**Background**

Shops and canteens wrap food trays in PVC cling film at the counter. Loose rolls tangle and cut unevenly, and the overlap under the tray comes undone. We want a tabletop film wrapping machine, worked by hand and heated from the mains, that holds the roll, cuts the film and seals the overlap under the tray. It sells in the middle of the market, so cost matters, but it must look clean on a counter.

**Goals**

- Take film 300 to 450 mm wide, in rolls up to 112 mm across, on card cores of 76 mm bore and up to 455 mm long. Most cores are 98 mm outside; a few are only 85 mm.
- Change and thread a roll without tools, and thread it with a full roll in place.
- Set the film's drag by hand, from free to fully tight within one turn.
- Cut with at most 12 N of pull. At rest, whatever cuts must lie at least 2 mm below the surfaces around it.
- Offer a sealing surface of at least 340 x 100 mm, adjustable from 100 to 160 °C.
- Be ready within 8 minutes.

**Constraints**

- 660 mm deep, 570 mm wide and 150 mm high at most, closed and without the roll or mains lead; 9 kg at most.
- 230 V, 50 Hz, at most 400 W, through an IEC 60320 C14 inlet; touchable metal earthed.
- Nothing that touches film may reach 200 °C, even at 10% over-voltage, as PVC then gives off hydrogen chloride.
- A hand may lean with 50 N on the roll, the tray's place, the sealing surface, the cutting place or whatever lies bare during threading, or push sideways with 50 N at tray height.
- Film pulled up with 10 N must not open the machine.
- Wet counters and daily wiping; spills must be led past the wiring.
- 2,000 a year, by a sheet-metal shop that has no stamping dies and pays for moulds only for small pieces. Assembly is by hand.

## Design

The work runs from back to front: roll, a table for the tray, cutter, sealing surface. I keep that order in the machine, with the sealing plate lowest, so that the tray is brought forward over the cutter and set down. Film 450 mm wide and cores of 455 put the side plates 470 mm apart inside.

**A roll that lies loose**

A spindle through the core would take every core. A 12 mm bar over 470 mm sees 50 × 470 / 4 = 5,900 Nmm, or 35 MPa, so strength is no objection. But each new roll would mean drawing out the bar and refitting two cones. Two parallel rollers let the operator just lay the roll down.

They are polished stainless tubes, 27 × 0.6 mm and 452 mm long, so film 450 wide fits between the flanges of their end caps. The worst load comes from a nearly empty core, which wedges between them: 50 N on one of 85 mm presses the rear roller with about 58 N. At 70 N the tube sees 70 × 452 / 4 = 7,900 Nmm, or 25 MPa.

The axes are 99 mm apart, which leaves a gap of 72 mm, so cores of 98 and of 85 both lie on it. With axes 114.8 mm apart the gap would be 87.8 mm, and a core of 85 would drop through. But the opened table must not lie back on the roll. It would push a full one at 32° from vertical, and the rear roller supports it only up to 35°, which leaves almost no margin when the table drops back. So each side rises behind the table into a horn, which stops it at 135°, 19 mm short of a full roll.

For narrower film, two split rubber collars grip the inner roller beside the core. They leave up to 440 mm between them and pull off for the widest rolls.

The brake is a spring-steel strip across both roller shafts, pushed at its middle by a knob's M5 stud. It presses the near caps, and the far caps press the left side. As a beam of 99.1 mm span, 29 × 1.4 mm, it has a rate of 48 × 206,000 × 6.63 / 99.1³ = 67 N/mm. That is 54 N after one turn of 0.8 mm, when a 1.6 mm washer glued under the knob meets the side. A strip of 26 × 1.2 mm would be more gradual, but at 38 N/mm it would give only 30 N in that turn. The stiff one makes the setting more abrupt, and each tenth of a millimetre by which the tubes' length scatters shifts the full force by 7 N.

**Threading and cutting**

The film runs down behind the inner roller, under a guide roller, over a feed roller and under an exit roller. The exit roller hangs on the front of the table, so lifting the table opens the path. The table hinges at the rear and swings 135° before it rests on the sides' horns. Two moulded catches carry the exit roller and snap over sleeves on the feed roller's shaft, outside the film.

For the cut I weigh three means. A serrated strip needs no power, but it is sharp all day and stretch film tears away from it. A hot wire grows by 454 × 17e-6 × 150 = 1.2 mm, so it needs a tensioner, and bare live metal needs a low-voltage transformer. A fixed aluminium blade with a sheathed 70 W element needs neither, so I take that and move the guard instead.

The guard rocks on pivots in the sides. At rest its ledge stands 3.3 mm above the blade. Film pulled forward clings to the ledge and rocks it down. At 2.5° a rubber lip meets the film on the exit roller, at 5° the film meets the blade, and at 7.5° the guard rail's flange lands on the control panel with the blade 1.4 mm out. Gripping first means that the film is taut when it melts.

Two springs return the guard. Each has a rate of about 1.3 N/mm and is squeezed from 28.5 to 21 mm, so it gives 10 N. At 8.5 mm from the pivot, against 34 mm for the ledge, the pair gives 5 N there, less the guard's weight. With the rubber's grip I estimate 3 to 10 N over the stroke.

**Heat beside film, water and wiring**

The sealing plate is 1.5 mm aluminium, 385 × 123 mm, PTFE coated, over a 250 W mica heater with a capillary thermostat of 50 to 200 °C, ordered with a pin that stops its spindle at 160, and a 190 °C cut-out. The blade has no thermostat. A cooling skirt and an all-round coating shed its 70 W, and I estimate that it settles near 151 °C. This saves a control but leaves the blade to follow the mains.

Both hot pieces float on steatite shoulder bushes with 0.2 mm of play. The plate's outer studs move by 160 × 23e-6 × 140 = 0.5 mm, and their slots allow 1.25 mm.

Spills meet nearly closed plate corners, a 6 mm rim round the deck's window, a panel foot that laps 5.5 mm over the deck, and four drain holes in the pan.

**Sheet, tube and a few small moulds**

At 2,000 a year without dies, the body is laser cut and folded from 1 mm sheet: brushed 304 where it shows, galvanised for rails and pan. Such sheet holds no machine thread, so joints use rivets, clinch nuts or plain nuts. A full floor would weigh about 0.7 kg more than the two bottom rails that it replaces, and only the wiring needs one, so the pan covers just the front.

The blade is a sawn extrusion, crimped round its element. Caps and catches are small mouldings. The large caps are acetal on steel shafts. One small cap serves the other three rollers, and it is PA6, because on the exit roller it runs on the catches' acetal pins and like plastics wear each other. Heaters, thermostat, switch, lamp, fused inlet, knobs, feet and fasteners are bought.

Assembly starts with clinching and with riveting the frame. Then come the thermostat, the panel with its cutter, and the inlet. The deck, with plate and heater mounted, is wired while it lies beside the machine, then slid under the panel's foot and screwed on. Guard, rollers with brake, table and edge trims follow.

**Check against the brief**

- Film and rolls: met for cores of 98 and 85 mm, which both span the gap of 99 − 27 = 72 mm, and up to 455 mm long, though a 455 core is longer than the tubes and rides on the caps' flanges once less than 2.5 mm of film is left on it.
- Tool-free change and threading: no tool is needed, and the table opens with a full roll in place. But the film has to be tucked through a gap of 7 mm between the guide roller and the rail below it, so ease of threading is to be tested.
- Drag within one turn: not shown. The knob lands one turn from first bite, with 67 × 0.8 = 54 N on the strip, but what that holds back in the film depends on friction at the caps and between roll and rollers. It has to be worked out for a full and a nearly empty roll, and measured. How far scatter in the tubes' length shifts the bite is to be tested.
- Cutting pull of 12 N: estimate 10 N, to be tested.
- Cutter sheltered by 2 mm: met by the ledge, 3.3 mm, and 2.4 mm at the ends, where the ledge is cut back. **Missed** beside the blade's two ends: the guard rail's end strips reach 127.6 mm there and the blade's edge 104 + 14 + 10 = 128 mm, so it stands 0.4 mm above them. The strips must rise by 2.4 mm, which still clears the ledge over them. **Missed** for fingers and a leaning hand: the slot is 19.5 mm wide, so a finger pushed in can still touch the blade, and 50 N rocks the guard down and bares it. What has to be worked out is a guard that at rest keeps a fingertip off the blade but lets the film reach it in the cut, and a hand-freed catch that holds it up under 50 N.
- Sealing surface: met, 379 × 117 mm flat. Range of 100 to 160 °C: within the thermostat's scale, but not shown for the plate's face, as the bulb sits below the heater. If the face stays cooler than the bulb, the pin must be set higher; this and evenness are to be tested.
- Ready in 8 minutes: to be tested. The blade and its element hold about 109 J/K and shed 70 / 131 = 0.53 W/K, so after 8 minutes I estimate 20 + 131 × (1 − e^(−480 × 0.53 / 109)) = 138 °C.
- Size: met. It is 596 mm deep, 516 mm wide over both knobs with the brake backed off, and 132 mm high.
- Mass: estimate 7.9 kg, to be weighed.
- Power: met, 250 + 70 = 320 W, or 1.4 A on a 3 A fuse. The inlet is a C14. Pan, panel, blade and plate have their own earth points; continuity to be tested on each machine. Table and guard reach earth only through loose pivots, the stops they rest against and the guard's springs, so whether they need flexible earth leads has to be settled before release. **Missed** for the roller tubes: they turn on plastic caps and are not earthed, though the earthed panel stands between them and the live wires. Will the buyer accept that?
- Under 200 °C at 10% over-voltage: estimate 179 °C for the blade. An 80 W element would settle near 170 °C and reach 20 + 150 × 1.21 = 201 °C, and PVC already fumes a little from about 190 °C. With 70 W it is 20 + 150 × 70 × 1.21 / 80 = 179 °C. To be tested first, and with it whether the blade still cuts at 230 V, where it reaches only 20 + 150 × 70 / 80 = 151 °C. The sealing plate's thermostat would go to 200 °C, so its pin stops the knob at 160, and the cut-out opens at 190 if the thermostat fails. How far the plate overshoots, and that the cut-out stays closed at 160, are to be tested.
- 50 N by hand: the roller is met at 25 MPa and, with the table open, the guide and feed rollers at 50 × 461 / 4 / 155 = 37, against a proof stress of about 205. The table's 16 mm front lip sees 138 MPa even if it works alone, against about 205 for 304; the sheet behind it is to be tested. The sealing plate sees about 67 MPa, against roughly 100 for 3003-H14 at 160 °C; the deck that carries it has no flange along its rear edge and is still to be worked out. Of the pieces bared for threading, the rail under the table sees 111 MPa in mid-span against 140; its end tabs are to be tested. The middle rail, at the bottom, would see about 155 at 8 mm deep if its ends could turn freely, so it is 11 mm deep like the rear one (5,700 / 69.6 = 82) and is to be tested too. A hand on the lip of the opened table presses each horn with 50 × 176 / 34 / 2 = 129 N, which is 129 × 45 / 267 = 22 MPa at its root. The film holder's wall sees 75 MPa; guard rail, panel and catches are to be tested.
- 50 N sideways: the middle rail sees 36 MPa if it takes everything; the sides' foot flanges are to be tested.
- Staying shut at 10 N: estimate 25 N to open, to be tested.
- Spills: to be tested. So is rust from daily wiping, as the brake strip is only blackened and the galvanised sheet has bare cut edges; the strip may have to be stainless.
- Cost: not costed.

Two more points stay open. The grip lip is 396 mm long, so the outer 27 mm on each side of 450 mm film is not clamped during the cut. If trials show it tearing there, lip and exit roller must be longer. And the guard rail gets warm, about 64 °C by estimate, which needs measuring. That can burn a hand, so a silicone strip, glued over the rail's upper edge, covers its front and its flange. The rail has no PTFE coating, as glue wouldn't hold on it. The film meets this strip too, and how much it drags there is to be tested.

**Not yet in the model**

The model that follows has neither the guard that keeps a fingertip off the blade, nor its catch, nor the higher end strips on the guard rail, and must have all three before release.

design.py (build123d, millimetres) builds the pieces and their assembly, and ends with product, the parts list, where each made piece names the folder of its shop programs. Its other words: bodies: what moves as one, the first standing still; joins: how the copies of a body hold; joints: a tree, each at 0 in the pose drawn; after: joints that move first; holds_by: the pair that keeps a setting, or hand, or load; stops: copies that meet at the end of a range; springs: their two ends; cables: drawn only; order: each copy with the way it comes from, and how far; show: about six seconds of the product at work; bends: pressed aside as the other moves; limbs: a latch, tab or flap that bends as part of its piece; carries: the load of its use; yearly: how many are made in a year; spec: the ratings, loads, sizes and flows of such a product. Part 1 of 2:

FILE: design.py
"""Tabletop hand wrapper for cling film, 450 type. x runs along the rollers, y from the roll to the operator.

The film leaves the roll behind the inner roller and runs under the guide roller, over the feed roller and under the exit roller.
Pulled forward, it rocks the guard: first the pad's lip grips the film on the exit roller, then the hot blade stands out of the slot.
"""
from math import asin, atan2, cos, degrees, dist, radians, sin, sqrt, tan

from build123d import *


T = 1  # sheet; it is bent at an inside radius of T
H = T / 2
M3, M4, M5, RIVET_HOLE = 3.4, 4.5, 5.5, 3.3  # clearance holes
FLOAT = 0.2  # hot pieces have this much play on their spacers' spigots, so that they can grow
CLINCH_HOLE = {3: 4.2, 4: 5.4, 5: 6.4}

# Frame. Places on the sides are (y, z).
INNER = 235  # from the middle to a side's inner face
OUTER = INNER + T
BOTTOM, FOOT_H = 13, 12
FLANGE_W, FLANGE_L = 15, 300
TAIL_Z, CRADLE_Z = 50.5, 90.5
HORN, HORN_ROOT = (40, 8), (105, 77)  # its front edge, measured along the opened table that lands on it, and the foot of its rear edge
CHEEK = [(347, 124.5), (457, 115)]  # the raised edge beside the cutter
FRONT_Y = 592
RAIL_Y, RAIL_W, RAIL_H, RAIL_HALF = (37.5, 165), 75, (11, 11), 233
RAIL_RIVET = (228, 29)
FOOT_X, FOOT_Y = 205, (RAIL_Y[0], 560)
BEAM_Y, BEAM_W, BEAM_TOP, BEAM_H = 189, 30, 95.5, 10  # the rail under the table
BEAM_RIVETS = [(BEAM_Y - 6, 107), (BEAM_Y + 6, 107)]
PAN_RIVETS = [(470, 24), (586, 33)]
PAN_LOW, PAN_HIGH = 21, 40  # the tops of the pan's side walls, behind and under the deck
EARTH, PANEL_EARTH = (-195, 495), (-140, 55)  # x, y on the base pan and x, z on the panel
STRIP_AT, STRIP_PITCH, STRIP_BASE, STRIP_AXIS = (-90, 490), 11.5, 8.2, 4.3  # the terminal strip, under the deck
DRAIN_D, DRAIN_X, DRAIN_Y = 5, 180, (385, 582)
DIAL_AT, DIAL_SPAN, DIAL_TICKS, TICK_R = (425, 44.5), 28, (27, *range(45, 226, 45)), (19, 23)  # on the left side, far from the hot plate
INLET_AT, INLET_CUT = (423, 45), (27.5, 32)  # IEC 60320 C14
LABEL_AT, LABEL, LABEL_T = (334, 47), (90, 42), 0.5
TRIM_WALL, TRIM_H, TRIM_GRIP, TRIM_END = 1.5, 8, 0.3, 63

# Rollers and brake
REAR_AXIS, INNER_AXIS, GUIDE_AXIS, FEED_AXIS = (14.5, 42), (112, 60), (133.5, 29.5), (329, 96)
SHAFT_D, SHAFT_THREAD, SHAFT_PITCH, SHAFT_DRILL, SHAFT_TAP = 8, 5, 0.8, 18, 13
BORE = SHAFT_D + 0.3
SUPPORT_D, SUPPORT_L, SMALL_D, GUIDE_L, EXIT_L, TUBE_WALL = 27, 452, 19, 461, 401, 0.6
FEED_L = 450
LARGE_CAP, SMALL_CAP = (32, 5), (SMALL_D, 4)  # diameter and width outside the tube
CAP_SPIGOT, CAP_LAND, CAP_TIGHT, CAP_RIBS, CAP_CRUSH = 12, 6, 0.1, 6, 0.3
SUPPORT_X = INNER - LARGE_CAP[1] - SUPPORT_L / 2
EXIT_END = EXIT_L / 2 + SMALL_CAP[1] + 0.5
SLEEVE_D, SLEEVE_L = 12, INNER - FEED_L / 2 - SMALL_CAP[1] - 1
COLLAR_D, COLLAR_W, COLLAR_GAP = 52, 6, 0.5
COLLAR_BORE, COLLAR_SLIT, SLIT_ANGLE = 25, 1.5, 210  # as moulded
SPAN = dist(REAR_AXIS, INNER_AXIS)
SLOPE = degrees(atan2(INNER_AXIS[1] - REAR_AXIS[1], INNER_AXIS[0] - REAR_AXIS[0]))
BRAKE_AT = ((REAR_AXIS[0] + INNER_AXIS[0]) / 2, (REAR_AXIS[1] + INNER_AXIS[1]) / 2)
BRAKE_W, BRAKE_T, BRAKE_STUD, BRAKE_THREAD, BRAKE_PITCH = 29, 1.4, 10, 5, 0.8
KNOB_WASHER = (12, 6.4, 1.6)  # it lands the knob one turn after the brake bites
BRAKE_X = SUPPORT_X - SUPPORT_L / 2 - LARGE_CAP[1] - BRAKE_T  # the face that the knob pushes
STOP_NUT_X, STOP_NUT_H = BRAKE_X - 0.5, 2.5
BRAKE_FREE, BRAKE_TIGHT = STOP_NUT_X - STOP_NUT_H + INNER - 2, BRAKE_STUD - BRAKE_X - OUTER - KNOB_WASHER[2]  # the knob's travel each way from where the brake bites
ROLL_X, FILM_D, FILM_L, CORE_D, CORE_BORE, CORE_L = -7, 112, 300, 98, 76, 320

# Table, about its pivot
TABLE_PIVOT = (163, 106.5)
TABLE_REAR, TABLE_FRONT, TABLE_TOP, TABLE_SKIRT = -6, 167, 7.5, 15
BUSH_D, BUSH_L, BUSH_FLANGE, BUSH_STEP, BUSH_BORE, EYE = 6, 3.5, 9, 1.5, 4.2, 6.2
EYE_OFF = (BUSH_STEP + BUSH_L - T) / 2  # from a side to the sheet that turns on the bush
TABLE_HALF = OUTER + EYE_OFF + T
LIP_HALF, LIP_TOP, LIP_W = 223, 23.5, 7
LIP_FACE = TABLE_FRONT + 2 * T
LIP_SCREWS, LIP_SCREW_Z = (200, 217.5), 15
EXIT_AXIS, EAR_D = (187, 15.5), 17
CATCH_WALL, CATCH_NOSE, DRAFT = 2.5, 187, 0.6
BAR_TOP, CLIP_X, CLIP_W, CLIP_WALL, CLIP_BARB = 5.5, 230.5, 3.5, 2.8, 0.9
CATCH_ROD = (FEED_AXIS[0] - TABLE_PIVOT[0], FEED_AXIS[1] - TABLE_PIVOT[1])
CLIP_TURN = degrees(atan2(CATCH_ROD[1], CATCH_ROD[0]))  # the clip's mouth lies along the table's swing, so that both jaws hold by the whole barb

# Guard, about its pivot; wall, ledge and rail are measured in a frame that leans back by LEAN
GUARD_PIVOT, LEAN, STROKE = (375.5, 92.5), 12, 7.5
GUARD_HALF, FLOOR_Z, FLOOR_REAR = 232, 13.5, -33.5
WALL, LEDGE_Z, LEDGE_FRONT, LEDGE_NOTCH = 21, 31, 41, (216, 36.5)
GUARD_FRONT, GUARD_Z, GUARD_R, GUARD_SCREW = 63, (11, 25.5), 3, (224, 21)
GUARD_LOW, GUARD_FLANGE, GUARD_FLANGE_HALF, GUARD_ROOT_R = 6.5, 10, 215, 2  # the flange that stiffens the rail and lands on the panel
ROCKER_X, ROCKER_RIVET_X, ROCKER_RIVETS = INNER - EYE_OFF, 222, (-9, 1)
PAD_L, PAD_Y = EXIT_L - 5, -17
PAD_SECTION = [(0, 0), (10, 0), (10, 2), (1, 3), (-9.5, 5.3), (-10.3, 5), (-10.6, 4.3), (-10.3, 3.3), (0, 0.9)]  # a foot, and a lip that gives 2 at 10 N
SPRING_D, SPRING_WIRE, SPRING_COILS, SPRING_FREE, SPRING_ARM = 7.5, 0.8, 9, 28.5, 8.5

# Control panel and cutter
PANEL_FACE, PANEL_TOP, PANEL_STEP, SHELF_Z, PANEL_BACK = 460.5, 104, 402, 83, 374
DRIP_LAP, DRIP_GAP = 5.5, 0.2  # the panel's foot laps over the deck
PANEL_HALF = INNER - 2 * T
PANEL_SCREW, PANEL_RIVET = (433, 76), (383, 64)
SPRING_Y = GUARD_PIVOT[0] + SPRING_ARM
SPRING_L = GUARD_PIVOT[1] + FLOOR_Z - 2 * T - SHELF_Z
SWITCH_AT, LAMP_AT = (-216, 89), (150, 91)  # x, z
BLADE_Y, BLADE_L, BLADE_H, BLADE_GAP = 418, 454, 10, 14  # heights from the element's axis up to the edge and down to the panel
BLADE_SCREWS, BLADE_HOLES, BLADE_EARTH = (-165, 0, 165), (6.5, 5.2, 6.5), -110  # the outer holes let the hot blade grow
BLADE_FOOT, BLADE_FOOT_W, BLADE_FOOT_T = -9.5, 14, 2
BLADE_SKIRT = (9, 6)  # out from the element's axis and down; it sheds heat, so that the edge melts the film without scorching it
ELEMENT_D, ELEMENT_X, ELEMENT_R, ELEMENT_LEG, ELEMENT_TAB = 6.5, 206, 12, 24, 10
GROOVE, GROOVE_WALL, GROOVE_DEPTH, CRIMP_L, CRIMP_ANGLE = ELEMENT_D + 0.2, 1.3, 4.6, 380, 60
LEG_HOLE, LEAD_HOLE, LEAD_AT = 12, 5, (BLADE_EARTH + 30, BLADE_Y + BLADE_FOOT + 2)  # for the grommets

# Deck and hot plate, about the middle of the deck's rear edge
DECK_AT, DECK_SLOPE, DECK_L, DECK_SKIRT = (461, 63.3), -3.6, 134, 15
DECK_HALF = OUTER + 0.3 + T
DECK_SCREWS, DECK_SCREW_Z = (17, 124.5), -9.5
PLATE, PLATE_T, PLATE_Y, PLATE_SKIRT = (385, 123), 1.5, 65, 10
HEATER, HEATER_T, PLATE_GAP, PLATE_STUDS = (370, 108), 1.5, 8, (320, 80)
PLATE_TOP = PLATE_GAP + T + HEATER_T + PLATE_T
NUT_STACK, SPACER_D, SPIGOT_D, SPIGOT_L, STUD_SLOT = 3.7, 11, 6.5, T + FLOAT, (9, 7.2)
WINDOW, WINDOW_R, RIM_H, RIM_WALL = (156, 50), 8, 6, 2
CUTOUT_X, CUTOUT_SPAN, LEADS_X, LEADS_Y = 15, 24, -25, -9
PLATE_EARTH, BOSS_D, BOSS_L = (-52, LEADS_Y), 8, 12
BULB_L, BULB_Y, CLIPS, CLIP_REACH = 125, 15, (-40, 40), 8

UP = (Align.CENTER, Align.CENTER, Align.MIN)
DOWN = (Align.CENTER, Align.CENTER, Align.MAX)
SIDES = (-1, 1)  # the operator's right and left


def turned(point, angle, about=(0, 0)):
    c, s = cos(radians(angle)), sin(radians(angle))
    return about[0] + point[0] * c - point[1] * s, about[1] + point[0] * s + point[1] * c


def bent(*points, t=T, r=None):
    """The section of a sheet that is folded along a middle line."""
    with BuildSketch(mode=Mode.PRIVATE) as section:
        with BuildLine():
            FilletPolyline(*points, radius=(r or t) + t / 2)
        trace(line_width=t)
    return section.sketch


def rounded(*corners):
    """An outline through corners (u, v) or (u, v, radius)."""
    with BuildSketch(mode=Mode.PRIVATE) as outline:
        Polygon(*[c[:2] for c in corners], align=None)
        for c in corners:
            if len(c) == 3:
                fillet(outline.vertices().sort_by_distance(c[:2])[0], c[2])
    return outline.sketch


def holes(d, *places):
    with BuildSketch(mode=Mode.PRIVATE) as pattern:
        with Locations(*places):
            Circle(d / 2)
    return pattern.sketch


def both(x, ys):
    return [(s * x, y) for s in SIDES for y in ys]


def pierce(plane, *patterns, depth=2 * INNER):
    """Cuts the patterns through the piece that is being built."""
    for pattern in patterns:
        extrude(plane * pattern, depth, both=True, mode=Mode.SUBTRACT)


def fold(plane, section, start, end):
    """Adds a length of a section to the piece that is being built."""
    extrude(plane.offset(start) * section, end - start, dir=plane.z_dir)


ROLL_AT = turned((0, sqrt(((FILM_D + SUPPORT_D) / 2) ** 2 - (SPAN / 2) ** 2)), SLOPE, BRAKE_AT)
TABLE_OPEN = 135  # it lies back on the sides' horns, clear of a full roll
DECK_HOLES = [turned((y, DECK_SCREW_Z), DECK_SLOPE, DECK_AT) for y in DECK_SCREWS]
RAIL_RIVETS = [y + s * RAIL_RIVET[1] for y in RAIL_Y for s in SIDES]
STUDS = [(i * PLATE_STUDS[0] / 2, j * PLATE_STUDS[1] / 2) for i in (-1, 0, 1) for j in SIDES]
SMALL_STUDS = [(CUTOUT_X + s * CUTOUT_SPAN / 2, LEADS_Y) for s in SIDES] + [(x, BULB_Y - CLIP_REACH) for x in CLIPS]
STRIP_SCREWS = [(STRIP_AT[0] + s * STRIP_PITCH, STRIP_AT[1]) for s in SIDES]
POLES = [(n - 1.5) * STRIP_PITCH for n in range(4)]


# ---------------------------------------------------------------- frame
def make_side(s):
    heel, seat = TABLE_PIVOT[0] - 4.5, TABLE_PIVOT[1] + TABLE_TOP - T
    tip, throat = [turned((y, TABLE_TOP), TABLE_OPEN, TABLE_PIVOT) for y in HORN]
    step = CHEEK[1][0]
    deck = [DECK_AT[1] - 2.5 * T + (y - DECK_AT[0]) * tan(radians(DECK_SLOPE)) for y in (step, FRONT_Y)]
    low = BOTTOM + 2 * T
    with BuildPart() as side:
        fold(Plane.YZ, rounded((0, low), (FLANGE_L, low), (FLANGE_L, low + 1), (FLANGE_L + 2, low + 1), (FLANGE_L + 2, BOTTOM), (FRONT_Y, BOTTOM, 8),
                               (FRONT_Y, deck[1], 2), (step, deck[0], 1), CHEEK[1], (*CHEEK[0], 3), (335, seat, 4), (heel, seat - 0.6, 5),
                               (heel, CRADLE_Z, 2.5), (throat[0], CRADLE_Z, 2.5), throat, (*tip, 4), (*HORN_ROOT, 8), (0, TAIL_Z, 7)), -H, H)
        fold(Plane.XZ, bent((0, low + 1), (0, BOTTOM + H), (-s * (FLANGE_W - H), BOTTOM + H)), -FLANGE_L, 0)
        chamfer(side.edges().filter_by(Axis.Z).group_by(Axis.X)[0 if s > 0 else -1], 5)
        with BuildSketch(Plane.YZ):  # the table's rear edge swings into this slot
            SlotArc(Edge.make_circle(8, Plane((*TABLE_PIVOT, 0)), 180, 320), 5)
        extrude(amount=T, both=True, mode=Mode.SUBTRACT)
        pierce(Plane.YZ, holes(M5, REAR_AXIS, INNER_AXIS, GUIDE_AXIS, FEED_AXIS), holes(M4, TABLE_PIVOT, GUARD_PIVOT, PANEL_SCREW),
               holes(RIVET_HOLE, *BEAM_RIVETS, *PAN_RIVETS, PANEL_RIVET), holes(CLINCH_HOLE[4], *DECK_HOLES))
        pierce(Plane.XY, holes(RIVET_HOLE, *[(s * (RAIL_RIVET[0] - INNER - H), y) for y in RAIL_RIVETS]))
        if s < 0:
            pierce(Plane.YZ, holes(CLINCH_HOLE[BRAKE_THREAD], BRAKE_AT), Pos(INLET_AT) * rounded(*[(a * INLET_CUT[0] / 2, b * INLET_CUT[1] / 2, 1) for a, b in ((-1, -1), (1, -1), (1, 1), (-1, 1))]))
        else:
            pierce(Plane.YZ, holes(10, DIAL_AT), holes(M4, *[(DIAL_AT[0], DIAL_AT[1] + k * DIAL_SPAN / 2) for k in SIDES]))
            with BuildSketch(Plane.YZ.offset(H)):
                for angle in DIAL_TICKS:
                    with Locations(turned((sum(TICK_R) / 2, 0), angle, DIAL_AT)):
                        Rectangle(TICK_R[1] - TICK_R[0], 0.15, rotation=angle)
            extrude(amount=-0.3, mode=Mode.SUBTRACT)
    return side.part


def make_right_side():
    return make_side(-1)


def make_left_side():
    return make_side(1)


def channel(width, depth, t=T):
    """An upturned channel with its top at 0."""
    y = (width - t) / 2
    return bent((-y, -depth), (-y, -t / 2), (y, -t / 2), (y, -depth), t=t)


def make_cross_rail(depth, *patterns):
    with BuildPart() as rail:
        fold(Plane.YZ, channel(RAIL_W, depth), -RAIL_HALF, RAIL_HALF)
        chamfer(rail.edges().filter_by(Axis.Y).group_by(Axis.Z)[0], 5)
        pierce(Plane.XY, holes(RIVET_HOLE, *both(RAIL_RIVET[0], (-RAIL_RIVET[1], RAIL_RIVET[1]))), *patterns)
    return rail.part


def make_rear_rail():
    return make_cross_rail(RAIL_H[0], holes(CLINCH_HOLE[4], *both(FOOT_X, [0])))


def make_middle_rail():
    return make_cross_rail(RAIL_H[1])


def make_table_rail():
    tab = BEAM_RIVETS[0][1] + 5 - BEAM_TOP
    with BuildPart() as rail:
        fold(Plane.YZ, channel(BEAM_W, BEAM_H), -PANEL_HALF, PANEL_HALF)
        fold(Plane.XZ, bent((H - INNER, tab), (H - INNER, -H), (INNER - H, -H), (INNER - H, tab)), 3 - BEAM_W / 2, BEAM_W / 2 - 3)
        pierce(Plane.YZ, holes(RIVET_HOLE, *[(y - BEAM_Y, z - BEAM_TOP) for y, z in BEAM_RIVETS]))
    return rail.part


def make_base_pan():
    floor, rear, front, x = FOOT_H + H, PANEL_BACK - 1.5 * T, FRONT_Y - H, INNER - H
    with BuildPart() as pan:
        fold(Plane.YZ, bent((rear, 24), (rear, floor), (front, floor), (front, 48)), -PANEL_HALF, PANEL_HALF)
        fold(Plane.XZ, bent((-x, PAN_LOW), (-x, floor), (x, floor), (x, PAN_LOW)), 2.5 - front, -rear - 2.5)
        fold(Plane.XZ, bent((-x, PAN_HIGH), (-x, floor), (x, floor), (x, PAN_HIGH)), 2.5 - front, -CHEEK[1][0])
        with Locations(*[(s * x, FRONT_Y, PAN_LOW) for s in SIDES]):  # the side walls run on past the bend, round the front rivets
            Box(T, FRONT_Y - PAN_RIVETS[1][0], PAN_HIGH - PAN_LOW, align=(Align.CENTER, Align.MAX, Align.MIN))
        pierce(Plane.YZ, holes(RIVET_HOLE, *PAN_RIVETS))
        pierce(Plane.XY, holes(CLINCH_HOLE[4], *both(FOOT_X, FOOT_Y[1:])), holes(4, EARTH), holes(CLINCH_HOLE[3], *STRIP_SCREWS), holes(DRAIN_D, *both(DRAIN_X, DRAIN_Y)))
    return pan.part


def make_control_panel():
    face, top, step, shelf, back, x = PANEL_FACE - H, PANEL_TOP - H, PANEL_STEP + H, SHELF_Z - H, PANEL_BACK + H, INNER - H
    drip = [(y, DECK_AT[1] + DRIP_GAP + H + (y - DECK_AT[0]) * tan(radians(DECK_SLOPE))) for y in (DECK_AT[0] + DRIP_LAP, face)]
    with BuildPart() as panel:
        fold(Plane.YZ, bent(*drip, (face, top), (step, top), (step, shelf), (back, shelf), (back, BOTTOM + 0.5)), -PANEL_HALF, PANEL_HALF)
        for y, z, height in ((back, 54, 50), (step, (top + shelf) / 2, 15)):  # these walls reach the sides; the rockers rest against the back one
            with Locations((0, y, z)):
                Box(2 * INNER - 0.6, T, height)
        for level, z, start, end in ((top, PANEL_SCREW[1], step + 2, CHEEK[1][0] - TRIM_H + 1), (shelf, PANEL_RIVET[1], back + 2, step - 2)):  # end tabs
            fold(Plane.XZ, bent((-x, z - 8), (-x, level), (x, level), (x, z - 8)), -end, -start)
        pierce(Plane.YZ, holes(CLINCH_HOLE[4], PANEL_SCREW), holes(RIVET_HOLE, PANEL_RIVET))
        pierce(Plane.XY, holes(CLINCH_HOLE[3], *[(x, BLADE_Y + BLADE_FOOT) for x in BLADE_SCREWS]), holes(LEG_HOLE, *both(ELEMENT_X, [BLADE_Y])),
               holes(LEAD_HOLE, LEAD_AT), holes(4, *both(ROCKER_RIVET_X, [SPRING_Y])))
        pierce(Plane.XZ.offset(-back), holes(4, PANEL_EARTH), depth=T)
        with BuildSketch(Plane.XZ.offset(-PANEL_FACE)):
            with Locations(SWITCH_AT):
                Rectangle(22, 19.2)
            add(holes(10.2, LAMP_AT))
        extrude(amount=T, mode=Mode.SUBTRACT)
    return panel.part


def make_deck():
    with BuildPart() as deck:
        fold(Plane.XZ, channel(2 * DECK_HALF, DECK_SKIRT), 3 - DECK_L, 0)
        fold(Plane.YZ, bent((0, -H), (DECK_L - H, -H), (DECK_L - H, -DECK_SKIRT)), 2 - DECK_HALF, DECK_HALF - 2)
        pierce(Plane.YZ, holes(M4, *[(y, DECK_SCREW_Z) for y in DECK_SCREWS]))
        with BuildSketch(Plane((0, PLATE_Y, 0))):
            RectangleRounded(*WINDOW, WINDOW_R)  # for the leads and sensors
            with Locations(*[at for at in STUDS if at[0]]):
                SlotOverall(*STUD_SLOT)  # the hot plate grows along these
            add(holes(STUD_SLOT[1], *[at for at in STUDS if not at[0]]))
        extrude(amount=-T, mode=Mode.SUBTRACT)
    return deck.part

def make_window_rim():
    """A grommet with an upstand: it snaps into the deck's window and leads spilt liquid round it."""
    with BuildPart() as rim:
        for grow, low, high, mode in ((3, 0, 2, Mode.ADD), (0, -T, RIM_H, Mode.ADD), (1, -2.5, 0.2 - T, Mode.ADD), (-RIM_WALL, -2.5, RIM_H, Mode.SUBTRACT)):  # flange, wall, bead, opening
            with BuildSketch(Plane.XY.offset(low)):
                RectangleRounded(WINDOW[0] + 2 * grow, WINDOW[1] + 2 * grow, WINDOW_R + grow)
            extrude(amount=high - low, mode=mode)
    return rim.part


def make_rating_plate():
    with BuildPart() as plate:
        with BuildSketch():
            RectangleRounded(*LABEL, 2)
        extrude(amount=LABEL_T)
    return plate.part


# The trims are mitred at the cheek's front corner, which is their origin; z runs along them and y points outward.
CHEEK_SLOPE = degrees(atan2(CHEEK[0][1] - CHEEK[1][1], CHEEK[1][0] - CHEEK[0][0]))
MITRE = (90 - CHEEK_SLOPE) / 2
TOP_TRIM_L, FRONT_TRIM_L = dist(*CHEEK) - 2, CHEEK[1][1] - TRIM_END
JAW, TRIM_HALF = (T - TRIM_GRIP) / 2, H + TRIM_WALL
TRIM_SIDE = [(H, 0), (H, -3), (JAW, -4), (JAW, TRIM_WALL - TRIM_H), (TRIM_HALF, TRIM_WALL - TRIM_H), (TRIM_HALF, 0.5), (1.5, 1.2), (0.7, TRIM_WALL)]
TRIM_SECTION = TRIM_SIDE + [(-x, y) for x, y in reversed(TRIM_SIDE)]


def make_trim(length):
    with BuildPart() as trim:
        with BuildSketch(Plane.XY.offset(-TRIM_H)):
            Polygon(*TRIM_SECTION, align=None)
        extrude(amount=length + TRIM_H, dir=(0, 0, 1))
        split(bisect_by=Plane.XY.rotated((-MITRE, 0, 0)))
    return trim.part


def make_top_trim():
    return make_trim(TOP_TRIM_L)


def make_front_trim():
    return make_trim(FRONT_TRIM_L)

# ---------------------------------------------------------------- rollers and brake
def make_tube(d, bore, length, align=Align.CENTER):
    with BuildPart() as tube:
        Cylinder(d / 2, length, align=align)
        Hole(bore / 2)
    return tube.part


def make_support_tube():
    return make_tube(SUPPORT_D, SUPPORT_D - 2 * TUBE_WALL, SUPPORT_L)


def make_guide_tube():
    return make_tube(SMALL_D, SMALL_D - 2 * TUBE_WALL, GUIDE_L)


def make_feed_tube():
    return make_tube(SMALL_D, SMALL_D - 2 * TUBE_WALL, FEED_L)


def make_exit_tube():
    return make_tube(SMALL_D, SMALL_D - 2 * TUBE_WALL, EXIT_L)


def make_catch_sleeve():
    return make_tube(SLEEVE_D, BORE, SLEEVE_L)


def make_cap(tube_d, d, width, wall):
    """A plain bearing: the spigot (-z) is pressed into the tube, whose scatter its crush ribs take up; the hub's face takes the thrust."""
    seat, bore, rib, cored = (tube_d + CAP_TIGHT) / 2 - TUBE_WALL, BORE / 2, 0.6, width - 1 - wall
    with BuildPart() as cap:
        with BuildSketch(Plane.XZ):
            add(rounded((bore, width), (bore + wall + 1, width), (bore + wall + 2, width - 1, 0.8), (d / 2 - 0.05, width - 1, 0.6), (d / 2, 0), (seat, 0),
                        (seat, -CAP_LAND), (seat - 0.3, -CAP_SPIGOT), (seat - wall + 0.1, -CAP_SPIGOT), (seat - wall - 0.05, cored, 0.6),
                        (bore + wall + 0.05, cored, 0.6), (bore + wall - 0.1, -CAP_SPIGOT), (bore + 0.15, -CAP_SPIGOT), (bore, 0)))
        revolve(axis=Axis.Z)
        for z, crest in ((0, CAP_CRUSH), (-CAP_LAND, CAP_CRUSH - 0.1), (-CAP_LAND - 3, -0.3)):  # it drafts, then leads in
            with BuildSketch(Plane.XY.offset(z)):
                with Locations((seat + crest - rib, 0)):
                    RegularPolygon(rib, 3)
        ridge = loft(ruled=True, mode=Mode.PRIVATE)
        with PolarLocations(0, CAP_RIBS):
            add(ridge)
    return cap.part


def make_large_cap():
    return make_cap(SUPPORT_D, *LARGE_CAP, 2.2)


def make_small_cap():
    return make_cap(SMALL_D, *SMALL_CAP, 1.5)


def make_shaft():
    with BuildPart() as shaft:
        Cylinder(SHAFT_D / 2, 2 * INNER)
        chamfer(shaft.edges().filter_by(GeomType.CIRCLE), 0.3)
        with Locations(Plane.XY.offset(INNER), Plane.YX.offset(INNER)):
            Cylinder(SHAFT_THREAD / 2, SHAFT_TAP, align=DOWN, mode=Mode.SUBTRACT)
            Cylinder((SHAFT_THREAD - SHAFT_PITCH) / 2, SHAFT_DRILL, align=DOWN, mode=Mode.SUBTRACT)
    return shaft.part


def make_collar():
    """A split ring of hard rubber, 90 Shore A: it grips the roller, and is pulled off sideways for film 450 wide."""
    bore = COLLAR_BORE / 2
    with BuildPart() as collar:
        with BuildSketch(Plane.XZ):
            add(rounded((bore, 0), (COLLAR_D / 2, 0), (COLLAR_D / 2 - 0.1, COLLAR_W - 2, 1), (bore + 4, COLLAR_W), (bore, COLLAR_W)))
        revolve(axis=Axis.Z)
        Box(COLLAR_D, COLLAR_SLIT, 3 * COLLAR_W, rotation=(0, 0, SLIT_ANGLE), align=(Align.MIN, Align.CENTER, Align.CENTER), mode=Mode.SUBTRACT)
    return collar.part


def make_brake_plate():
    with BuildPart() as plate:
        with BuildSketch():
            SlotCenterToCenter(SPAN, BRAKE_W)
            add(holes(BORE + 0.2, *both(SPAN / 2, [0])), mode=Mode.SUBTRACT)
        extrude(amount=BRAKE_T)
    return plate.part


# ---------------------------------------------------------------- table
def make_table():
    top, lip = TABLE_TOP - H, LIP_FACE - H
    with BuildPart() as table:
        fold(Plane.XZ, Pos(0, TABLE_TOP) * channel(2 * TABLE_HALF, TABLE_SKIRT), -TABLE_FRONT, -TABLE_REAR)
        with Locations((0, TABLE_REAR, top)):
            Box(2 * LIP_HALF + 3, 6, 2 * T, mode=Mode.SUBTRACT)  # bend relief
        fold(Plane.YZ, bent((TABLE_REAR + H, 0), (TABLE_REAR + H, top), (lip, top), (lip, LIP_TOP - H), (lip - H + LIP_W, LIP_TOP - H)), -LIP_HALF, LIP_HALF)
        for end, r in ((-1, 9), (0, 3)):
            fillet(table.edges().filter_by(Axis.X).group_by(Axis.Z)[0].group_by(Axis.Y)[end], r)
        fillet(table.edges().filter_by(Axis.Y).filter_by_position(Axis.Z, -0.1, 0.1), 3)
        pierce(Plane.YZ, holes(EYE, (0, 0)))
        pierce(Plane.XZ.offset(-lip), holes(M4, *[(s * x, LIP_SCREW_Z) for s in SIDES for x in LIP_SCREWS]), depth=T)
    return table.part


def behind_lip():
    """The room behind the left catch's plate and over its bar."""
    return extrude(Plane.YZ.offset(EXIT_END) * rounded((LIP_FACE, BAR_TOP), (LIP_FACE, LIP_TOP + 3), (LIP_FACE - 60, LIP_TOP + 3), (LIP_FACE - 60, BAR_TOP - 1)),
                   35, both=True, mode=Mode.PRIVATE)


def film_way():
    """The room under the left catch's bar, through which the film's edge runs."""
    return extrude(Plane.XZ * rounded((EXIT_END, BAR_TOP - 2), (CLIP_X, BAR_TOP - 3.1), (CLIP_X, -300), (EXIT_END, -300)), 400, both=True, mode=Mode.PRIVATE)


def make_catch():
    """The left catch: a plate on the table's lip, a finger hook, an ear with the exit roller's pin, and a bar to a clip that snaps over the catch sleeve."""
    w, top, back, face = CATCH_WALL, LIP_TOP - T - 0.2, LIP_FACE - 1, LIP_FACE + CATCH_WALL
    under, over, mouth = LIP_SCREW_Z - 3.55, LIP_SCREW_Z + 3.55, SLEEVE_D / 2 - CLIP_BARB
    parting, ear = Plane.YZ.offset(EXIT_END), 3
    relief = [(LIP_FACE + 0.6, top), (back, top - 1.6)]  # clears the bend of the lip
    nut_trap = [(face, under - 3, 1), (face + 3, under - 1.5), (face + 3, under), (face, under), (face, over), (face + 3, over), (face + 4, top - w)]
    with BuildPart() as catch:
        with BuildSketch(parting):
            add(rounded(*relief, (back, BAR_TOP - 1), (face, BAR_TOP - 1), *nut_trap, (CATCH_NOSE - w, top - w, 2), (CATCH_NOSE - w, top - 7), (CATCH_NOSE, top - 7), (CATCH_NOSE, top, 4.5)))
        extrude(amount=LIP_HALF - EXIT_END, dir=(1, 0, 0), taper=DRAFT)
        with BuildSketch(parting):
            add(rounded((CATCH_ROD[0] - 2, BAR_TOP - 3.6), (face, BAR_TOP - 3.6), (face, BAR_TOP + 0.8), (CATCH_ROD[0] - 2, BAR_TOP + 0.8)))
        extrude(amount=CLIP_X + CLIP_W + 0.3 - EXIT_END, dir=(1, 0, 0), taper=DRAFT)
        with BuildSketch(Plane((CLIP_X, *CATCH_ROD), x_dir=(0, 1, 0), z_dir=(1, 0, 0))):
            Circle(SLEEVE_D / 2 + CLIP_WALL)
            Rectangle(3, BAR_TOP - 2 - CATCH_ROD[1], align=(Align.CENTER, Align.MIN))
            Circle(SLEEVE_D / 2 + 0.1, mode=Mode.SUBTRACT)
            Polygon((-mouth, 0), (-mouth, -4), (-mouth - 3, -10), (mouth + 3, -10), (mouth, -4), (mouth, 0), rotation=CLIP_TURN, align=None, mode=Mode.SUBTRACT)
        extrude(amount=CLIP_W, dir=(1, 0, 0), taper=DRAFT)
        with BuildSketch(parting):
            add(rounded(*relief, (back, TABLE_TOP + 1), (face, TABLE_TOP + 1), (face, top)))
        extrude(amount=EXIT_END - LIP_SCREWS[0] + 6, dir=(-1, 0, 0), taper=DRAFT)
        with BuildSketch(parting):
            with Locations(EXIT_AXIS):
                Circle(EAR_D / 2)
        extrude(amount=ear)
        with Locations(parting * Pos(EXIT_AXIS)):
            Cone(SHAFT_D / 2 - 0.12, SHAFT_D / 2, CAP_SPIGOT, align=DOWN)
            with Locations((0, 0, -CAP_SPIGOT)):
                Cone(2.2, 2, CAP_SPIGOT, align=UP, mode=Mode.SUBTRACT)
        add([behind_lip(), film_way()], mode=Mode.SUBTRACT)
        pierce(Plane.XZ.offset(-LIP_FACE), holes(M4, *[(x, LIP_SCREW_Z) for x in LIP_SCREWS]), depth=w + 0.5)
    return catch.part


def make_left_catch():
    return make_catch()


def make_right_catch():
    return mirror(make_catch(), Plane.YZ)


def make_pivot_bush():
    with BuildPart() as bush:
        Cylinder(BUSH_FLANGE / 2, BUSH_STEP, align=UP)
        Cylinder(BUSH_D / 2, BUSH_L, align=UP)
        Hole(BUSH_BORE / 2)
    return bush.part


# ---------------------------------------------------------------- guard and cutter
LEANING = Plane.XY.rotated((LEAN, 0, 0))
WALL_PLANE = Plane.XZ.rotated((LEAN, 0, 0)).offset(-WALL)


def make_film_holder():
    floor = FLOOR_Z - H
    foot = (WALL + H - floor * sin(radians(LEAN))) / cos(radians(LEAN))
    x, y = LEDGE_NOTCH
    with BuildPart() as holder:
        fold(Plane.YZ, bent((FLOOR_REAR, floor), (foot, floor), turned((WALL + H, LEDGE_Z - H), LEAN), turned((LEDGE_FRONT, LEDGE_Z - H), LEAN)), -GUARD_HALF, GUARD_HALF)
        for s in SIDES:
            pierce(LEANING.offset(LEDGE_Z), rounded((s * x, y + 9), (s * x, y), (s * GUARD_HALF, y, 4), (s * GUARD_HALF, y - 6), (s * OUTER, y - 6), (s * OUTER, y + 9)), depth=T)
        pierce(WALL_PLANE, holes(M3, *both(GUARD_SCREW[0], GUARD_SCREW[1:])), depth=T)
        pierce(Plane.XY, holes(RIVET_HOLE, *both(ROCKER_RIVET_X, ROCKER_RIVETS)))
    return holder.part


def make_guard_rail():
    x, tab, back, front = GUARD_HALF - H, GUARD_SCREW[0] - 6, WALL + T + H, GUARD_FRONT - H
    with BuildPart() as rail:
        fold(LEANING, bent((-tab, back), (-x, back), (-x, front), (x, front), (x, back), (tab, back), r=GUARD_R), *GUARD_Z)
        flange = [(front, GUARD_Z[0]), (front, GUARD_LOW + H), (GUARD_FRONT + GUARD_FLANGE, GUARD_LOW + H)]
        fold(Plane.YZ, bent(*[turned(point, LEAN) for point in flange]), -GUARD_FLANGE_HALF, GUARD_FLANGE_HALF)
        fillet([rail.edges().sort_by_distance((s * GUARD_FLANGE_HALF, *turned(flange[0], LEAN)))[0] for s in SIDES], GUARD_ROOT_R)  # where the flange's ends meet the strip
        pierce(WALL_PLANE, holes(M3, *both(GUARD_SCREW[0], GUARD_SCREW[1:])), depth=2 * T)
    return rail.part


def make_guard_cover():
    """A silicone strip, glued over the rail's upper edge: it keeps a hand off the warm front and flange."""
    foot = GUARD_LOW + T - GUARD_Z[1]
    section = [(GUARD_FLANGE + H, foot), (GUARD_FLANGE + H, foot + TRIM_WALL), (TRIM_HALF, foot + TRIM_WALL), (TRIM_HALF, TRIM_WALL), (-TRIM_HALF, TRIM_WALL),
               (-TRIM_HALF, -5.5), (-H, -5.5), (-H, 0), (H, 0), (H, foot + T), (H + T, foot)]
    with BuildPart() as cover:
        with BuildSketch(Plane.YZ):
            Polygon(*section, align=None)
        extrude(amount=GUARD_HALF - 6, both=True)
    return cover.part


def make_rocker(s):
    top, rear, front, tail = FLOOR_Z - T - H, ROCKER_RIVETS[0] - 7, SPRING_ARM + 7, PANEL_BACK - GUARD_PIVOT[0]
    with BuildPart() as rocker:
        fold(Plane.XZ, bent((s * (ROCKER_RIVET_X - 7), top), (s * (ROCKER_X - H), top), (s * (ROCKER_X - H), -30)), -front, -rear)
        outline = rounded((rear, FLOOR_Z), (rear, -26, 3), (tail, -26, 3), (tail, -6.5, 1), (5, -6.5, 4), (front, 4, 3), (front, FLOOR_Z))
        extrude(Plane.YZ * outline, INNER, both=True, mode=Mode.INTERSECT)
        pierce(Plane.YZ, holes(EYE, (0, 0)))
        pierce(Plane.XY, holes(RIVET_HOLE, *[(s * ROCKER_RIVET_X, y) for y in ROCKER_RIVETS]), holes(4, (s * ROCKER_RIVET_X, SPRING_ARM)))
    return rocker.part


def make_right_rocker():
    return make_rocker(-1)


def make_left_rocker():
    return make_rocker(1)


def make_grip_pad():
    with BuildPart() as pad:
        with BuildSketch(Plane.YZ):
            Polygon(*PAD_SECTION, align=None)
        extrude(amount=PAD_L / 2, both=True)
    return pad.part


def make_guard_spring():
    return make_tube(SPRING_D, SPRING_D - 2 * SPRING_WIRE, SPRING_L, UP)


def blade_outline():
    """The extrusion about the element's axis, from one lip of its groove to the other: a cooling skirt, a body, a fin that is bevelled to the cutting edge, and a foot."""
    g, w = GROOVE / 2, GROOVE / 2 + GROOVE_WALL
    (out, down), under = BLADE_SKIRT, BLADE_FOOT_T - GROOVE_WALL
    skirt = [(w, under), (out - GROOVE_WALL, under), (out - GROOVE_WALL, -down), (out, -down), (out, BLADE_FOOT_T)]
    half = [(w, BLADE_FOOT_T), (2, 4.8), (0.8, 5.6), (0.8, BLADE_H - 3), (0.2, BLADE_H)]
    return [(g, 0), (g, -GROOVE_DEPTH), (w, -GROOVE_DEPTH), *skirt, *half, *[(-y, z) for y, z in reversed(half)],
            (-BLADE_FOOT_W, BLADE_FOOT_T), (-BLADE_FOOT_W, 0), (-w, 0), (-w, -GROOVE_DEPTH), (-g, -GROOVE_DEPTH), (-g, 0)]


def make_open_blade():
    with BuildPart() as blade:
        with BuildSketch(Plane.YZ):
            Polygon(*blade_outline(), align=None)
            Circle(GROOVE / 2, mode=Mode.SUBTRACT)
        extrude(amount=BLADE_L / 2, both=True)
        pierce(Plane.XY, *[holes(d, (x, BLADE_FOOT)) for x, d in zip(BLADE_SCREWS, BLADE_HOLES)], holes(M4, (BLADE_EARTH, BLADE_FOOT)))
    return blade.part


def make_blade():
    """The element is laid in the groove from below, and the lips are pressed round it."""
    with BuildPart() as blade:
        add(make_open_blade())
        Box(CRIMP_L, GROOVE + 3 * GROOVE_WALL, 2 * GROOVE_DEPTH, align=DOWN, mode=Mode.SUBTRACT)
        with BuildSketch(Plane.YZ):
            Circle(GROOVE / 2 + GROOVE_WALL)
            Circle(ELEMENT_D / 2, mode=Mode.SUBTRACT)
            Polygon((0, 0), turned((GROOVE, 0), 180 + CRIMP_ANGLE), turned((GROOVE, 0), -CRIMP_ANGLE), align=None, mode=Mode.SUBTRACT)
        extrude(amount=CRIMP_L / 2, both=True)
    return blade.part


# ---------------------------------------------------------------- hot plate
def make_hot_plate():
    t, (length, width) = PLATE_T, PLATE
    with BuildPart() as plate:
        fold(Plane.YZ, channel(width, PLATE_SKIRT, t), 2 * t - length / 2, length / 2 - 2 * t)
        fold(Plane.XZ, channel(length, PLATE_SKIRT, t), 2 * t + 0.5 - width / 2, width / 2 - 2 * t - 0.5)
        with Locations(*[(0, s * (width - t) / 2, -PLATE_SKIRT) for s in SIDES]):
            Box(length, t, PLATE_SKIRT - 2 * t - 1, align=UP)
    return plate.part


def make_backing_sheet():
    with BuildPart() as sheet:
        with BuildSketch():
            RectangleRounded(*HEATER, 3)
            with Locations((LEADS_X, LEADS_Y)):
                RectangleRounded(26, 14, 2, mode=Mode.SUBTRACT)
        extrude(amount=T)
        pierce(Plane.XY, holes(M4, *STUDS), holes(BOSS_D + 2, PLATE_EARTH), holes(3, *SMALL_STUDS))
    return sheet.part


# ---------------------------------------------------------------- bought parts
def make_screw(d, length):  # ISO 7045
    r, h = {3: (2.8, 2.4), 4: (4, 3.1), 5: (4.75, 3.7)}[d]
    with BuildPart() as screw:
        Cylinder(r, h, align=UP)
        fillet(screw.edges().sort_by(Axis.Z)[-1], 0.55 * h)
        with BuildSketch(Plane.XY.offset(h)):
            Rectangle(d, d / 5)
            Rectangle(d / 5, d)
        extrude(amount=-h / 2, mode=Mode.SUBTRACT)
        Cylinder(d / 2, length, align=DOWN)
    return screw.part


def make_nut(d, flats, h):
    with BuildPart() as nut:
        with BuildSketch():
            RegularPolygon(flats / 2, 6, major_radius=False)
            Circle(d / 2, mode=Mode.SUBTRACT)
        extrude(amount=h)
    return nut.part


def make_lock_nut(d, flats, h, overall):  # ISO 10511
    with BuildPart() as nut:
        add(make_nut(d, flats, h))
        Cylinder(flats / 2 - 0.2, overall, align=UP)
        Hole(d / 2)
    return nut.part


def make_clinch_nut(d):
    body, h = {3: (6.3, 1.5), 4: (7.9, 2), 5: (8.7, 2)}[d]
    with BuildPart() as nut:
        Cylinder(body / 2, h, align=UP)
        Cylinder(CLINCH_HOLE[d] / 2, 0.9, align=DOWN)
        Hole(d / 2)
    return nut.part


def make_rod(d, length, align=UP):
    with BuildPart() as rod:
        Cylinder(d / 2, length, align=align)
    return rod.part


def make_weld_stud():  # ISO 13918 PT
    with BuildPart() as stud:
        Cylinder(2.75, 0.8, align=UP)
        Cylinder(2, 20, align=UP)
    return stud.part


def make_weld_boss():  # ISO 13918 IT
    with BuildPart() as boss:
        Cylinder(BOSS_D / 2, BOSS_L, align=UP)
        with Locations((0, 0, BOSS_L)):
            Hole(2, BOSS_L - 2)
    return boss.part


def make_spacer(d, height, spigot_d, spigot_l, bore):
    """A shoulder bush: the fastener is drawn tight on its spigot, and the piece round the spigot stays free to slide."""
    with BuildPart() as spacer:
        Cylinder(d / 2, height, align=UP)
        Cylinder(spigot_d / 2, spigot_l, align=DOWN)
        Hole(bore / 2)
    return spacer.part


def make_large_washer(d, bore, t):  # ISO 7093
    with BuildPart() as washer:
        Cylinder(d / 2, t, align=UP)
        fillet(washer.edges().sort_by(Axis.Z)[-1], 0.2 * t)
        Hole(bore / 2)
    return washer.part


def make_rivet():  # as set in two sheets
    with BuildPart() as rivet:
        with BuildSketch(Plane.XZ):
            add(rounded((0, 0.4), (1, 0.4), (1, 1.3), (2.2, 1.1), (3.35, 0.45), (3.35, 0), (1.6, 0), (1.6, -2 * T), (2.3, -2 * T), (2.3, -4), (1.5, -5.5), (0, -5.5)))
        revolve(axis=Axis.Z)
    return rivet.part


def make_foot():
    with BuildPart() as foot:
        Cone(8.5, 10, FOOT_H, align=DOWN)
        fillet(foot.edges().sort_by(Axis.Z)[0], 1.2)
        with Locations(Plane.YX.offset(FOOT_H)):
            CounterBoreHole(2.15, 4.5, FOOT_H - 3.4)
    return foot.part


def make_film():
    with BuildPart() as film:
        Cylinder(FILM_D / 2, FILM_L)
        fillet(film.edges().filter_by(GeomType.CIRCLE), 5)
        Hole(CORE_D / 2)
    return film.part


def make_brake_knob():
    with BuildPart() as knob:
        with BuildSketch(Plane.XY.offset(8)) as star:
            Circle(15)
            with PolarLocations(17.5, 6):
                Circle(5.5, mode=Mode.SUBTRACT)
            fillet(star.vertices(), 1.5)
        extrude(amount=8)
        chamfer(knob.faces().sort_by(Axis.Z)[-1].edges(), 0.7)
        with Locations((0, 0, 16)):
            Torus(9, 0.9, mode=Mode.SUBTRACT)
        Cylinder(8, 8, align=UP)
        Cylinder(BRAKE_THREAD / 2, 10, align=UP, mode=Mode.SUBTRACT)
    return knob.part

def make_inlet():  # IEC 60320 C14 with a fuse drawer
    w, h = INLET_CUT
    pins = [(-7, 3), (7, 3), (0, 7)]
    with BuildPart() as inlet:
        with BuildSketch():
            RectangleRounded(34, 35, 4)
        extrude(amount=5)
        chamfer(inlet.faces().sort_by(Axis.Z)[-1].edges(), 0.6)
        with BuildSketch():
            RectangleRounded(w - 0.4, h - 0.4, 2)
        extrude(amount=-24)
        fold(Plane.XZ, rounded((-w / 2 - 0.6, -T - 0.1), (1 - w / 2, -8), (w / 2 - 1, -8), (w / 2 + 0.6, -T - 0.1)), -4, 4)  # snaps
        with BuildSketch(Plane.XY.offset(5)):
            Polygon((-12.3, -3.3), (12.3, -3.3), (12.3, 8.3), (7.3, 13.3), (-7.3, 13.3), (-12.3, 8.3), align=None)
        extrude(amount=-16.5, mode=Mode.SUBTRACT)
        with BuildSketch(Plane((0, -10, 5))):
            Rectangle(24, 8)
            Rectangle(23, 7, mode=Mode.SUBTRACT)
        extrude(amount=-1.5, mode=Mode.SUBTRACT)
        with Locations(*pins):
            with Locations((0, 0, -5)):
                Box(2, 4, 15)
            with Locations((0, 0, -28)):
                Box(0.8, 6.3, 8)
    return inlet.part


def make_switch():
    with BuildPart() as switch:
        Box(21, 24, 2, align=UP)
        Box(18.9, 21.7, 12.5, align=DOWN)
        fold(Plane.XZ, rounded((-10.1, -T - 0.1), (-9.4, -8), (9.4, -8), (10.1, -T - 0.1)), -5, 5)  # snaps
        Box(16.9, 20.3, 9, mode=Mode.SUBTRACT)
        with Locations((0, 0, 1)):
            Cylinder(0.65, 21.2, rotation=(90, 0, 0), mode=Mode.SUBTRACT)
        with Locations(*[(x, y, -12.5) for x in (0, 7) for y in (-5.5, 5.5)]):
            Box(0.8, 4.8, 7.5, align=DOWN)
    return switch.part


def make_switch_rocker():
    with BuildPart() as rocker:
        fold(Plane.XZ, rounded((0, 1.3), (-7.8, 2.7), (-8, -2), (8, -2), (7.8, 2.7)), -10, 10)
        Cylinder(0.6, 21.1, rotation=(90, 0, 0))
    return rocker.part


def make_lamp():
    with BuildPart() as lamp:
        Cylinder(6, 1.8, align=UP)
        Cylinder(5, 30, align=DOWN)
        Cylinder(3.25, 1.8, align=UP, mode=Mode.SUBTRACT)
        with Locations((-2, 0, -30), (2, 0, -30)):
            Cylinder(0.7, 15, align=DOWN)
    return lamp.part


def make_thermostat():
    with BuildPart() as body:
        Box(44, 36, 30, align=DOWN)
        fillet(body.edges().filter_by(Axis.Z), 3)
        with Locations((-10, -23, -21), (10, -23, -21)):
            Box(6.3, 10, 0.8)
        with Locations((-DIAL_SPAN / 2, 0), (DIAL_SPAN / 2, 0)):
            Hole(2, 6.5)
        Hole(3.05, 4)
    return body.part


def make_spindle(length=23):  # 6 mm with a flat
    with BuildPart() as spindle:
        with Locations((0, 0, -4)):
            Cylinder(3, length + 4, align=UP)
        with Locations((0, 4.6, length - 16)):
            Box(6, 6, 16, align=UP, mode=Mode.SUBTRACT)
    return spindle.part

def make_heat_knob():
    with BuildPart() as knob:
        with BuildSketch(Plane.XY.offset(9)):
            Circle(10)
            with PolarLocations(10.4, 12, 15):
                Circle(1.2, mode=Mode.SUBTRACT)
        extrude(amount=16)
        with Locations((0, 6, 25)):
            Box(1.2, 8, 1, mode=Mode.SUBTRACT)  # pointer
        add(make_spindle(), mode=Mode.SUBTRACT)
    return knob.part


def make_plate_heater():
    with BuildPart() as heater:
        Box(*HEATER, HEATER_T, align=UP)
        pierce(Plane.XY, holes(6.5, *STUDS), holes(BOSS_D + 3, PLATE_EARTH))
        with Locations((LEADS_X, LEADS_Y)):
            Box(22, 10, 11, align=DOWN)
            with Locations((-6, 0, -11), (6, 0, -11)):
                Box(0.8, 6.3, 8, align=DOWN)
    return heater.part


def make_blade_heater():
    with BuildPart() as heater:
        with BuildLine(Plane.XZ):
            FilletPolyline((-ELEMENT_X, -ELEMENT_LEG), (-ELEMENT_X, 0), (ELEMENT_X, 0), (ELEMENT_X, -ELEMENT_LEG), radius=ELEMENT_R)
        with BuildSketch(Plane((-ELEMENT_X, 0, -ELEMENT_LEG))):
            Circle(ELEMENT_D / 2)
        sweep()
        with Locations(*[(s * ELEMENT_X, 0, -ELEMENT_LEG) for s in SIDES]):
            Box(0.8, 4.8, ELEMENT_TAB, align=DOWN)
    return heater.part


def make_terminal_strip():
    with BuildPart() as strip:
        Box(45, 21, STRIP_BASE, align=UP)
        with Locations(*[(x, s * 5.4) for x in POLES for s in SIDES]):
            Cylinder(3.85, 17.5, align=UP)
            with Locations((0, 0, 17.5)):
                Hole(2.8, 4)
        pierce(Plane.XZ, holes(4.1, *[(x, STRIP_AXIS) for x in POLES]))
        pierce(Plane.XY, holes(3.6, *both(STRIP_PITCH, [0])))
    return strip.part


def make_cut_out():
    with BuildPart() as cut_out:
        with BuildSketch():
            SlotOverall(32, 10)
            add(holes(M3, *both(CUTOUT_SPAN / 2, [0])), mode=Mode.SUBTRACT)
        extrude(amount=0.8)
        Cylinder(8, 13, align=UP)
        with Locations((-6, 0, 13), (6, 0, 13)):
            Box(0.8, 6.3, 9, align=UP)
    return cut_out.part


def make_bulb_clip():
    with BuildPart() as clip:
        fold(Plane.YZ, bent((CLIP_REACH + 4, 0.4), (2.4, 0.4), (2.4, 4.4), (-2.4, 4.4), (-2.4, 0.5), t=0.8, r=1.2), -4, 4)
        pierce(Plane.XY, holes(M3, (0, CLIP_REACH)))
    return clip.part


def make_grommet(hole, bore):
    with BuildPart() as grommet:
        with Locations((0, 0, 0.75), (0, 0, -T - 0.75)):
            Cylinder(hole / 2 + 1.5, 1.5)
        Cylinder(hole / 2, T, align=DOWN)
        Hole(bore / 2)
    return grommet.part


def make_ring_terminal():
    with BuildPart() as terminal:
        with BuildSketch():
            Circle(4)
            with Locations((4, 0)):
                Rectangle(8, 3)
            Circle(2.15, mode=Mode.SUBTRACT)
        extrude(amount=0.75)
        fold(Plane.YZ, holes(4.3, (0, 2.2)), 7, 17)
    return terminal.part


# ---------------------------------------------------------------- places
def facing(s, x, at):
    """A place at x on side s, with z pointing outward."""
    return Plane((s * x, *at), x_dir=(0, s, 0), z_dir=(s, 0, 0)).location


def each(x, *places):
    return [facing(s, x, at) for s in SIDES for at in places]


def on_panel(at, inset=0):
    return Plane((at[0], PANEL_FACE - inset, at[1]), x_dir=(-1, 0, 0), z_dir=(0, 1, 0)).location


FLIP = Rot(180, 0, 0)
TABLE, GUARD = Pos(0, *TABLE_PIVOT), Pos(0, *GUARD_PIVOT)
DECK = Pos(0, *DECK_AT) * Rot(DECK_SLOPE, 0, 0)
HOT = DECK * Pos(0, PLATE_Y, PLATE_GAP)  # the backing sheet's underside
BLADE_Z = PANEL_TOP + BLADE_GAP
BLADE = Pos(0, BLADE_Y, BLADE_Z)
EXIT_AT = (TABLE_PIVOT[0] + EXIT_AXIS[0], TABLE_PIVOT[1] + EXIT_AXIS[1])
AXES = (REAR_AXIS, INNER_AXIS, GUIDE_AXIS, FEED_AXIS)
FEET = [(x, y, FOOT_H) for y in FOOT_Y for x in (-FOOT_X, FOOT_X)]
LIP = [TABLE * Pos(s * x, LIP_FACE, LIP_SCREW_Z) for s in SIDES for x in LIP_SCREWS]
RAIL_ENDS = [GUARD * WALL_PLANE.location * Pos(at) for at in both(GUARD_SCREW[0], GUARD_SCREW[1:])]
BRAKE = facing(1, BRAKE_X, BRAKE_AT) * Rot(0, 0, SLOPE)
KNOB = facing(-1, BRAKE_STUD - BRAKE_X, BRAKE_AT)
DIAL = facing(1, INNER, DIAL_AT)
THERMOSTAT = DIAL * Rot(0, 0, 90)
STRIP = Pos(*STRIP_AT, BOTTOM)
SWITCH = on_panel(SWITCH_AT) * Rot(0, 0, 90)
EARTHS = [Pos(*EARTH, BOTTOM) * Rot(0, 0, -90), on_panel(PANEL_EARTH, PANEL_FACE - PANEL_BACK - T) * Rot(0, 0, -90),  # base pan, panel
          BLADE * Pos(BLADE_EARTH, BLADE_FOOT, -0.5) * FLIP, HOT * Pos(*PLATE_EARTH, T + HEATER_T - BOSS_L - 0.5) * FLIP * Rot(0, 0, 180)]  # blade, hot plate

if __name__ == "__main__":
    rivet, shaft, large_cap, small_cap, bush = make_rivet(), make_shaft(), make_large_cap(), make_small_cap(), make_pivot_bush()
    screw4, nut3, nut4, clinch4, washer = make_screw(4, 8), make_nut(3, 5.5, 2.4), make_nut(4, 7, 3.2), make_clinch_nut(4), make_tube(9, 4.3, 0.8, UP)
    stud, wave = make_rod(4, 8), make_tube(9, 4.3, 0.5, UP)
    assembly = Compound(children=[
        Pos(-INNER - H, 0, 0) * make_right_side(),  # Right side-1
        Pos(INNER + H, 0, 0) * make_left_side(),  # Left side-1
        Pos(0, RAIL_Y[0], BOTTOM) * make_rear_rail(),  # Rear rail-1
        Pos(0, RAIL_Y[1], BOTTOM) * make_middle_rail(),  # Middle rail-1
        *[Pos(x, y, BOTTOM - T) * FLIP * rivet for x, y in both(RAIL_RIVET[0], RAIL_RIVETS)],  # Rail rivet
        Pos(0, BEAM_Y, BEAM_TOP) * make_table_rail(),  # Table rail-1
        Pos() * make_base_pan(),  # Base pan-1
        *[place * rivet for place in each(OUTER, *BEAM_RIVETS, *PAN_RIVETS, PANEL_RIVET)],  # Side rivet
        *[Pos(at) * make_foot() for at in FEET],  # Foot
        *[Pos(at) * Pos(0, 0, -3.4) * FLIP * screw4 for at in FEET],  # Foot screw
        *[Pos(at) * Pos(0, 0, T) * clinch4 for at in FEET],  # Foot nut
        facing(-1, OUTER, LABEL_AT) * make_rating_plate(),  # Rating plate-1
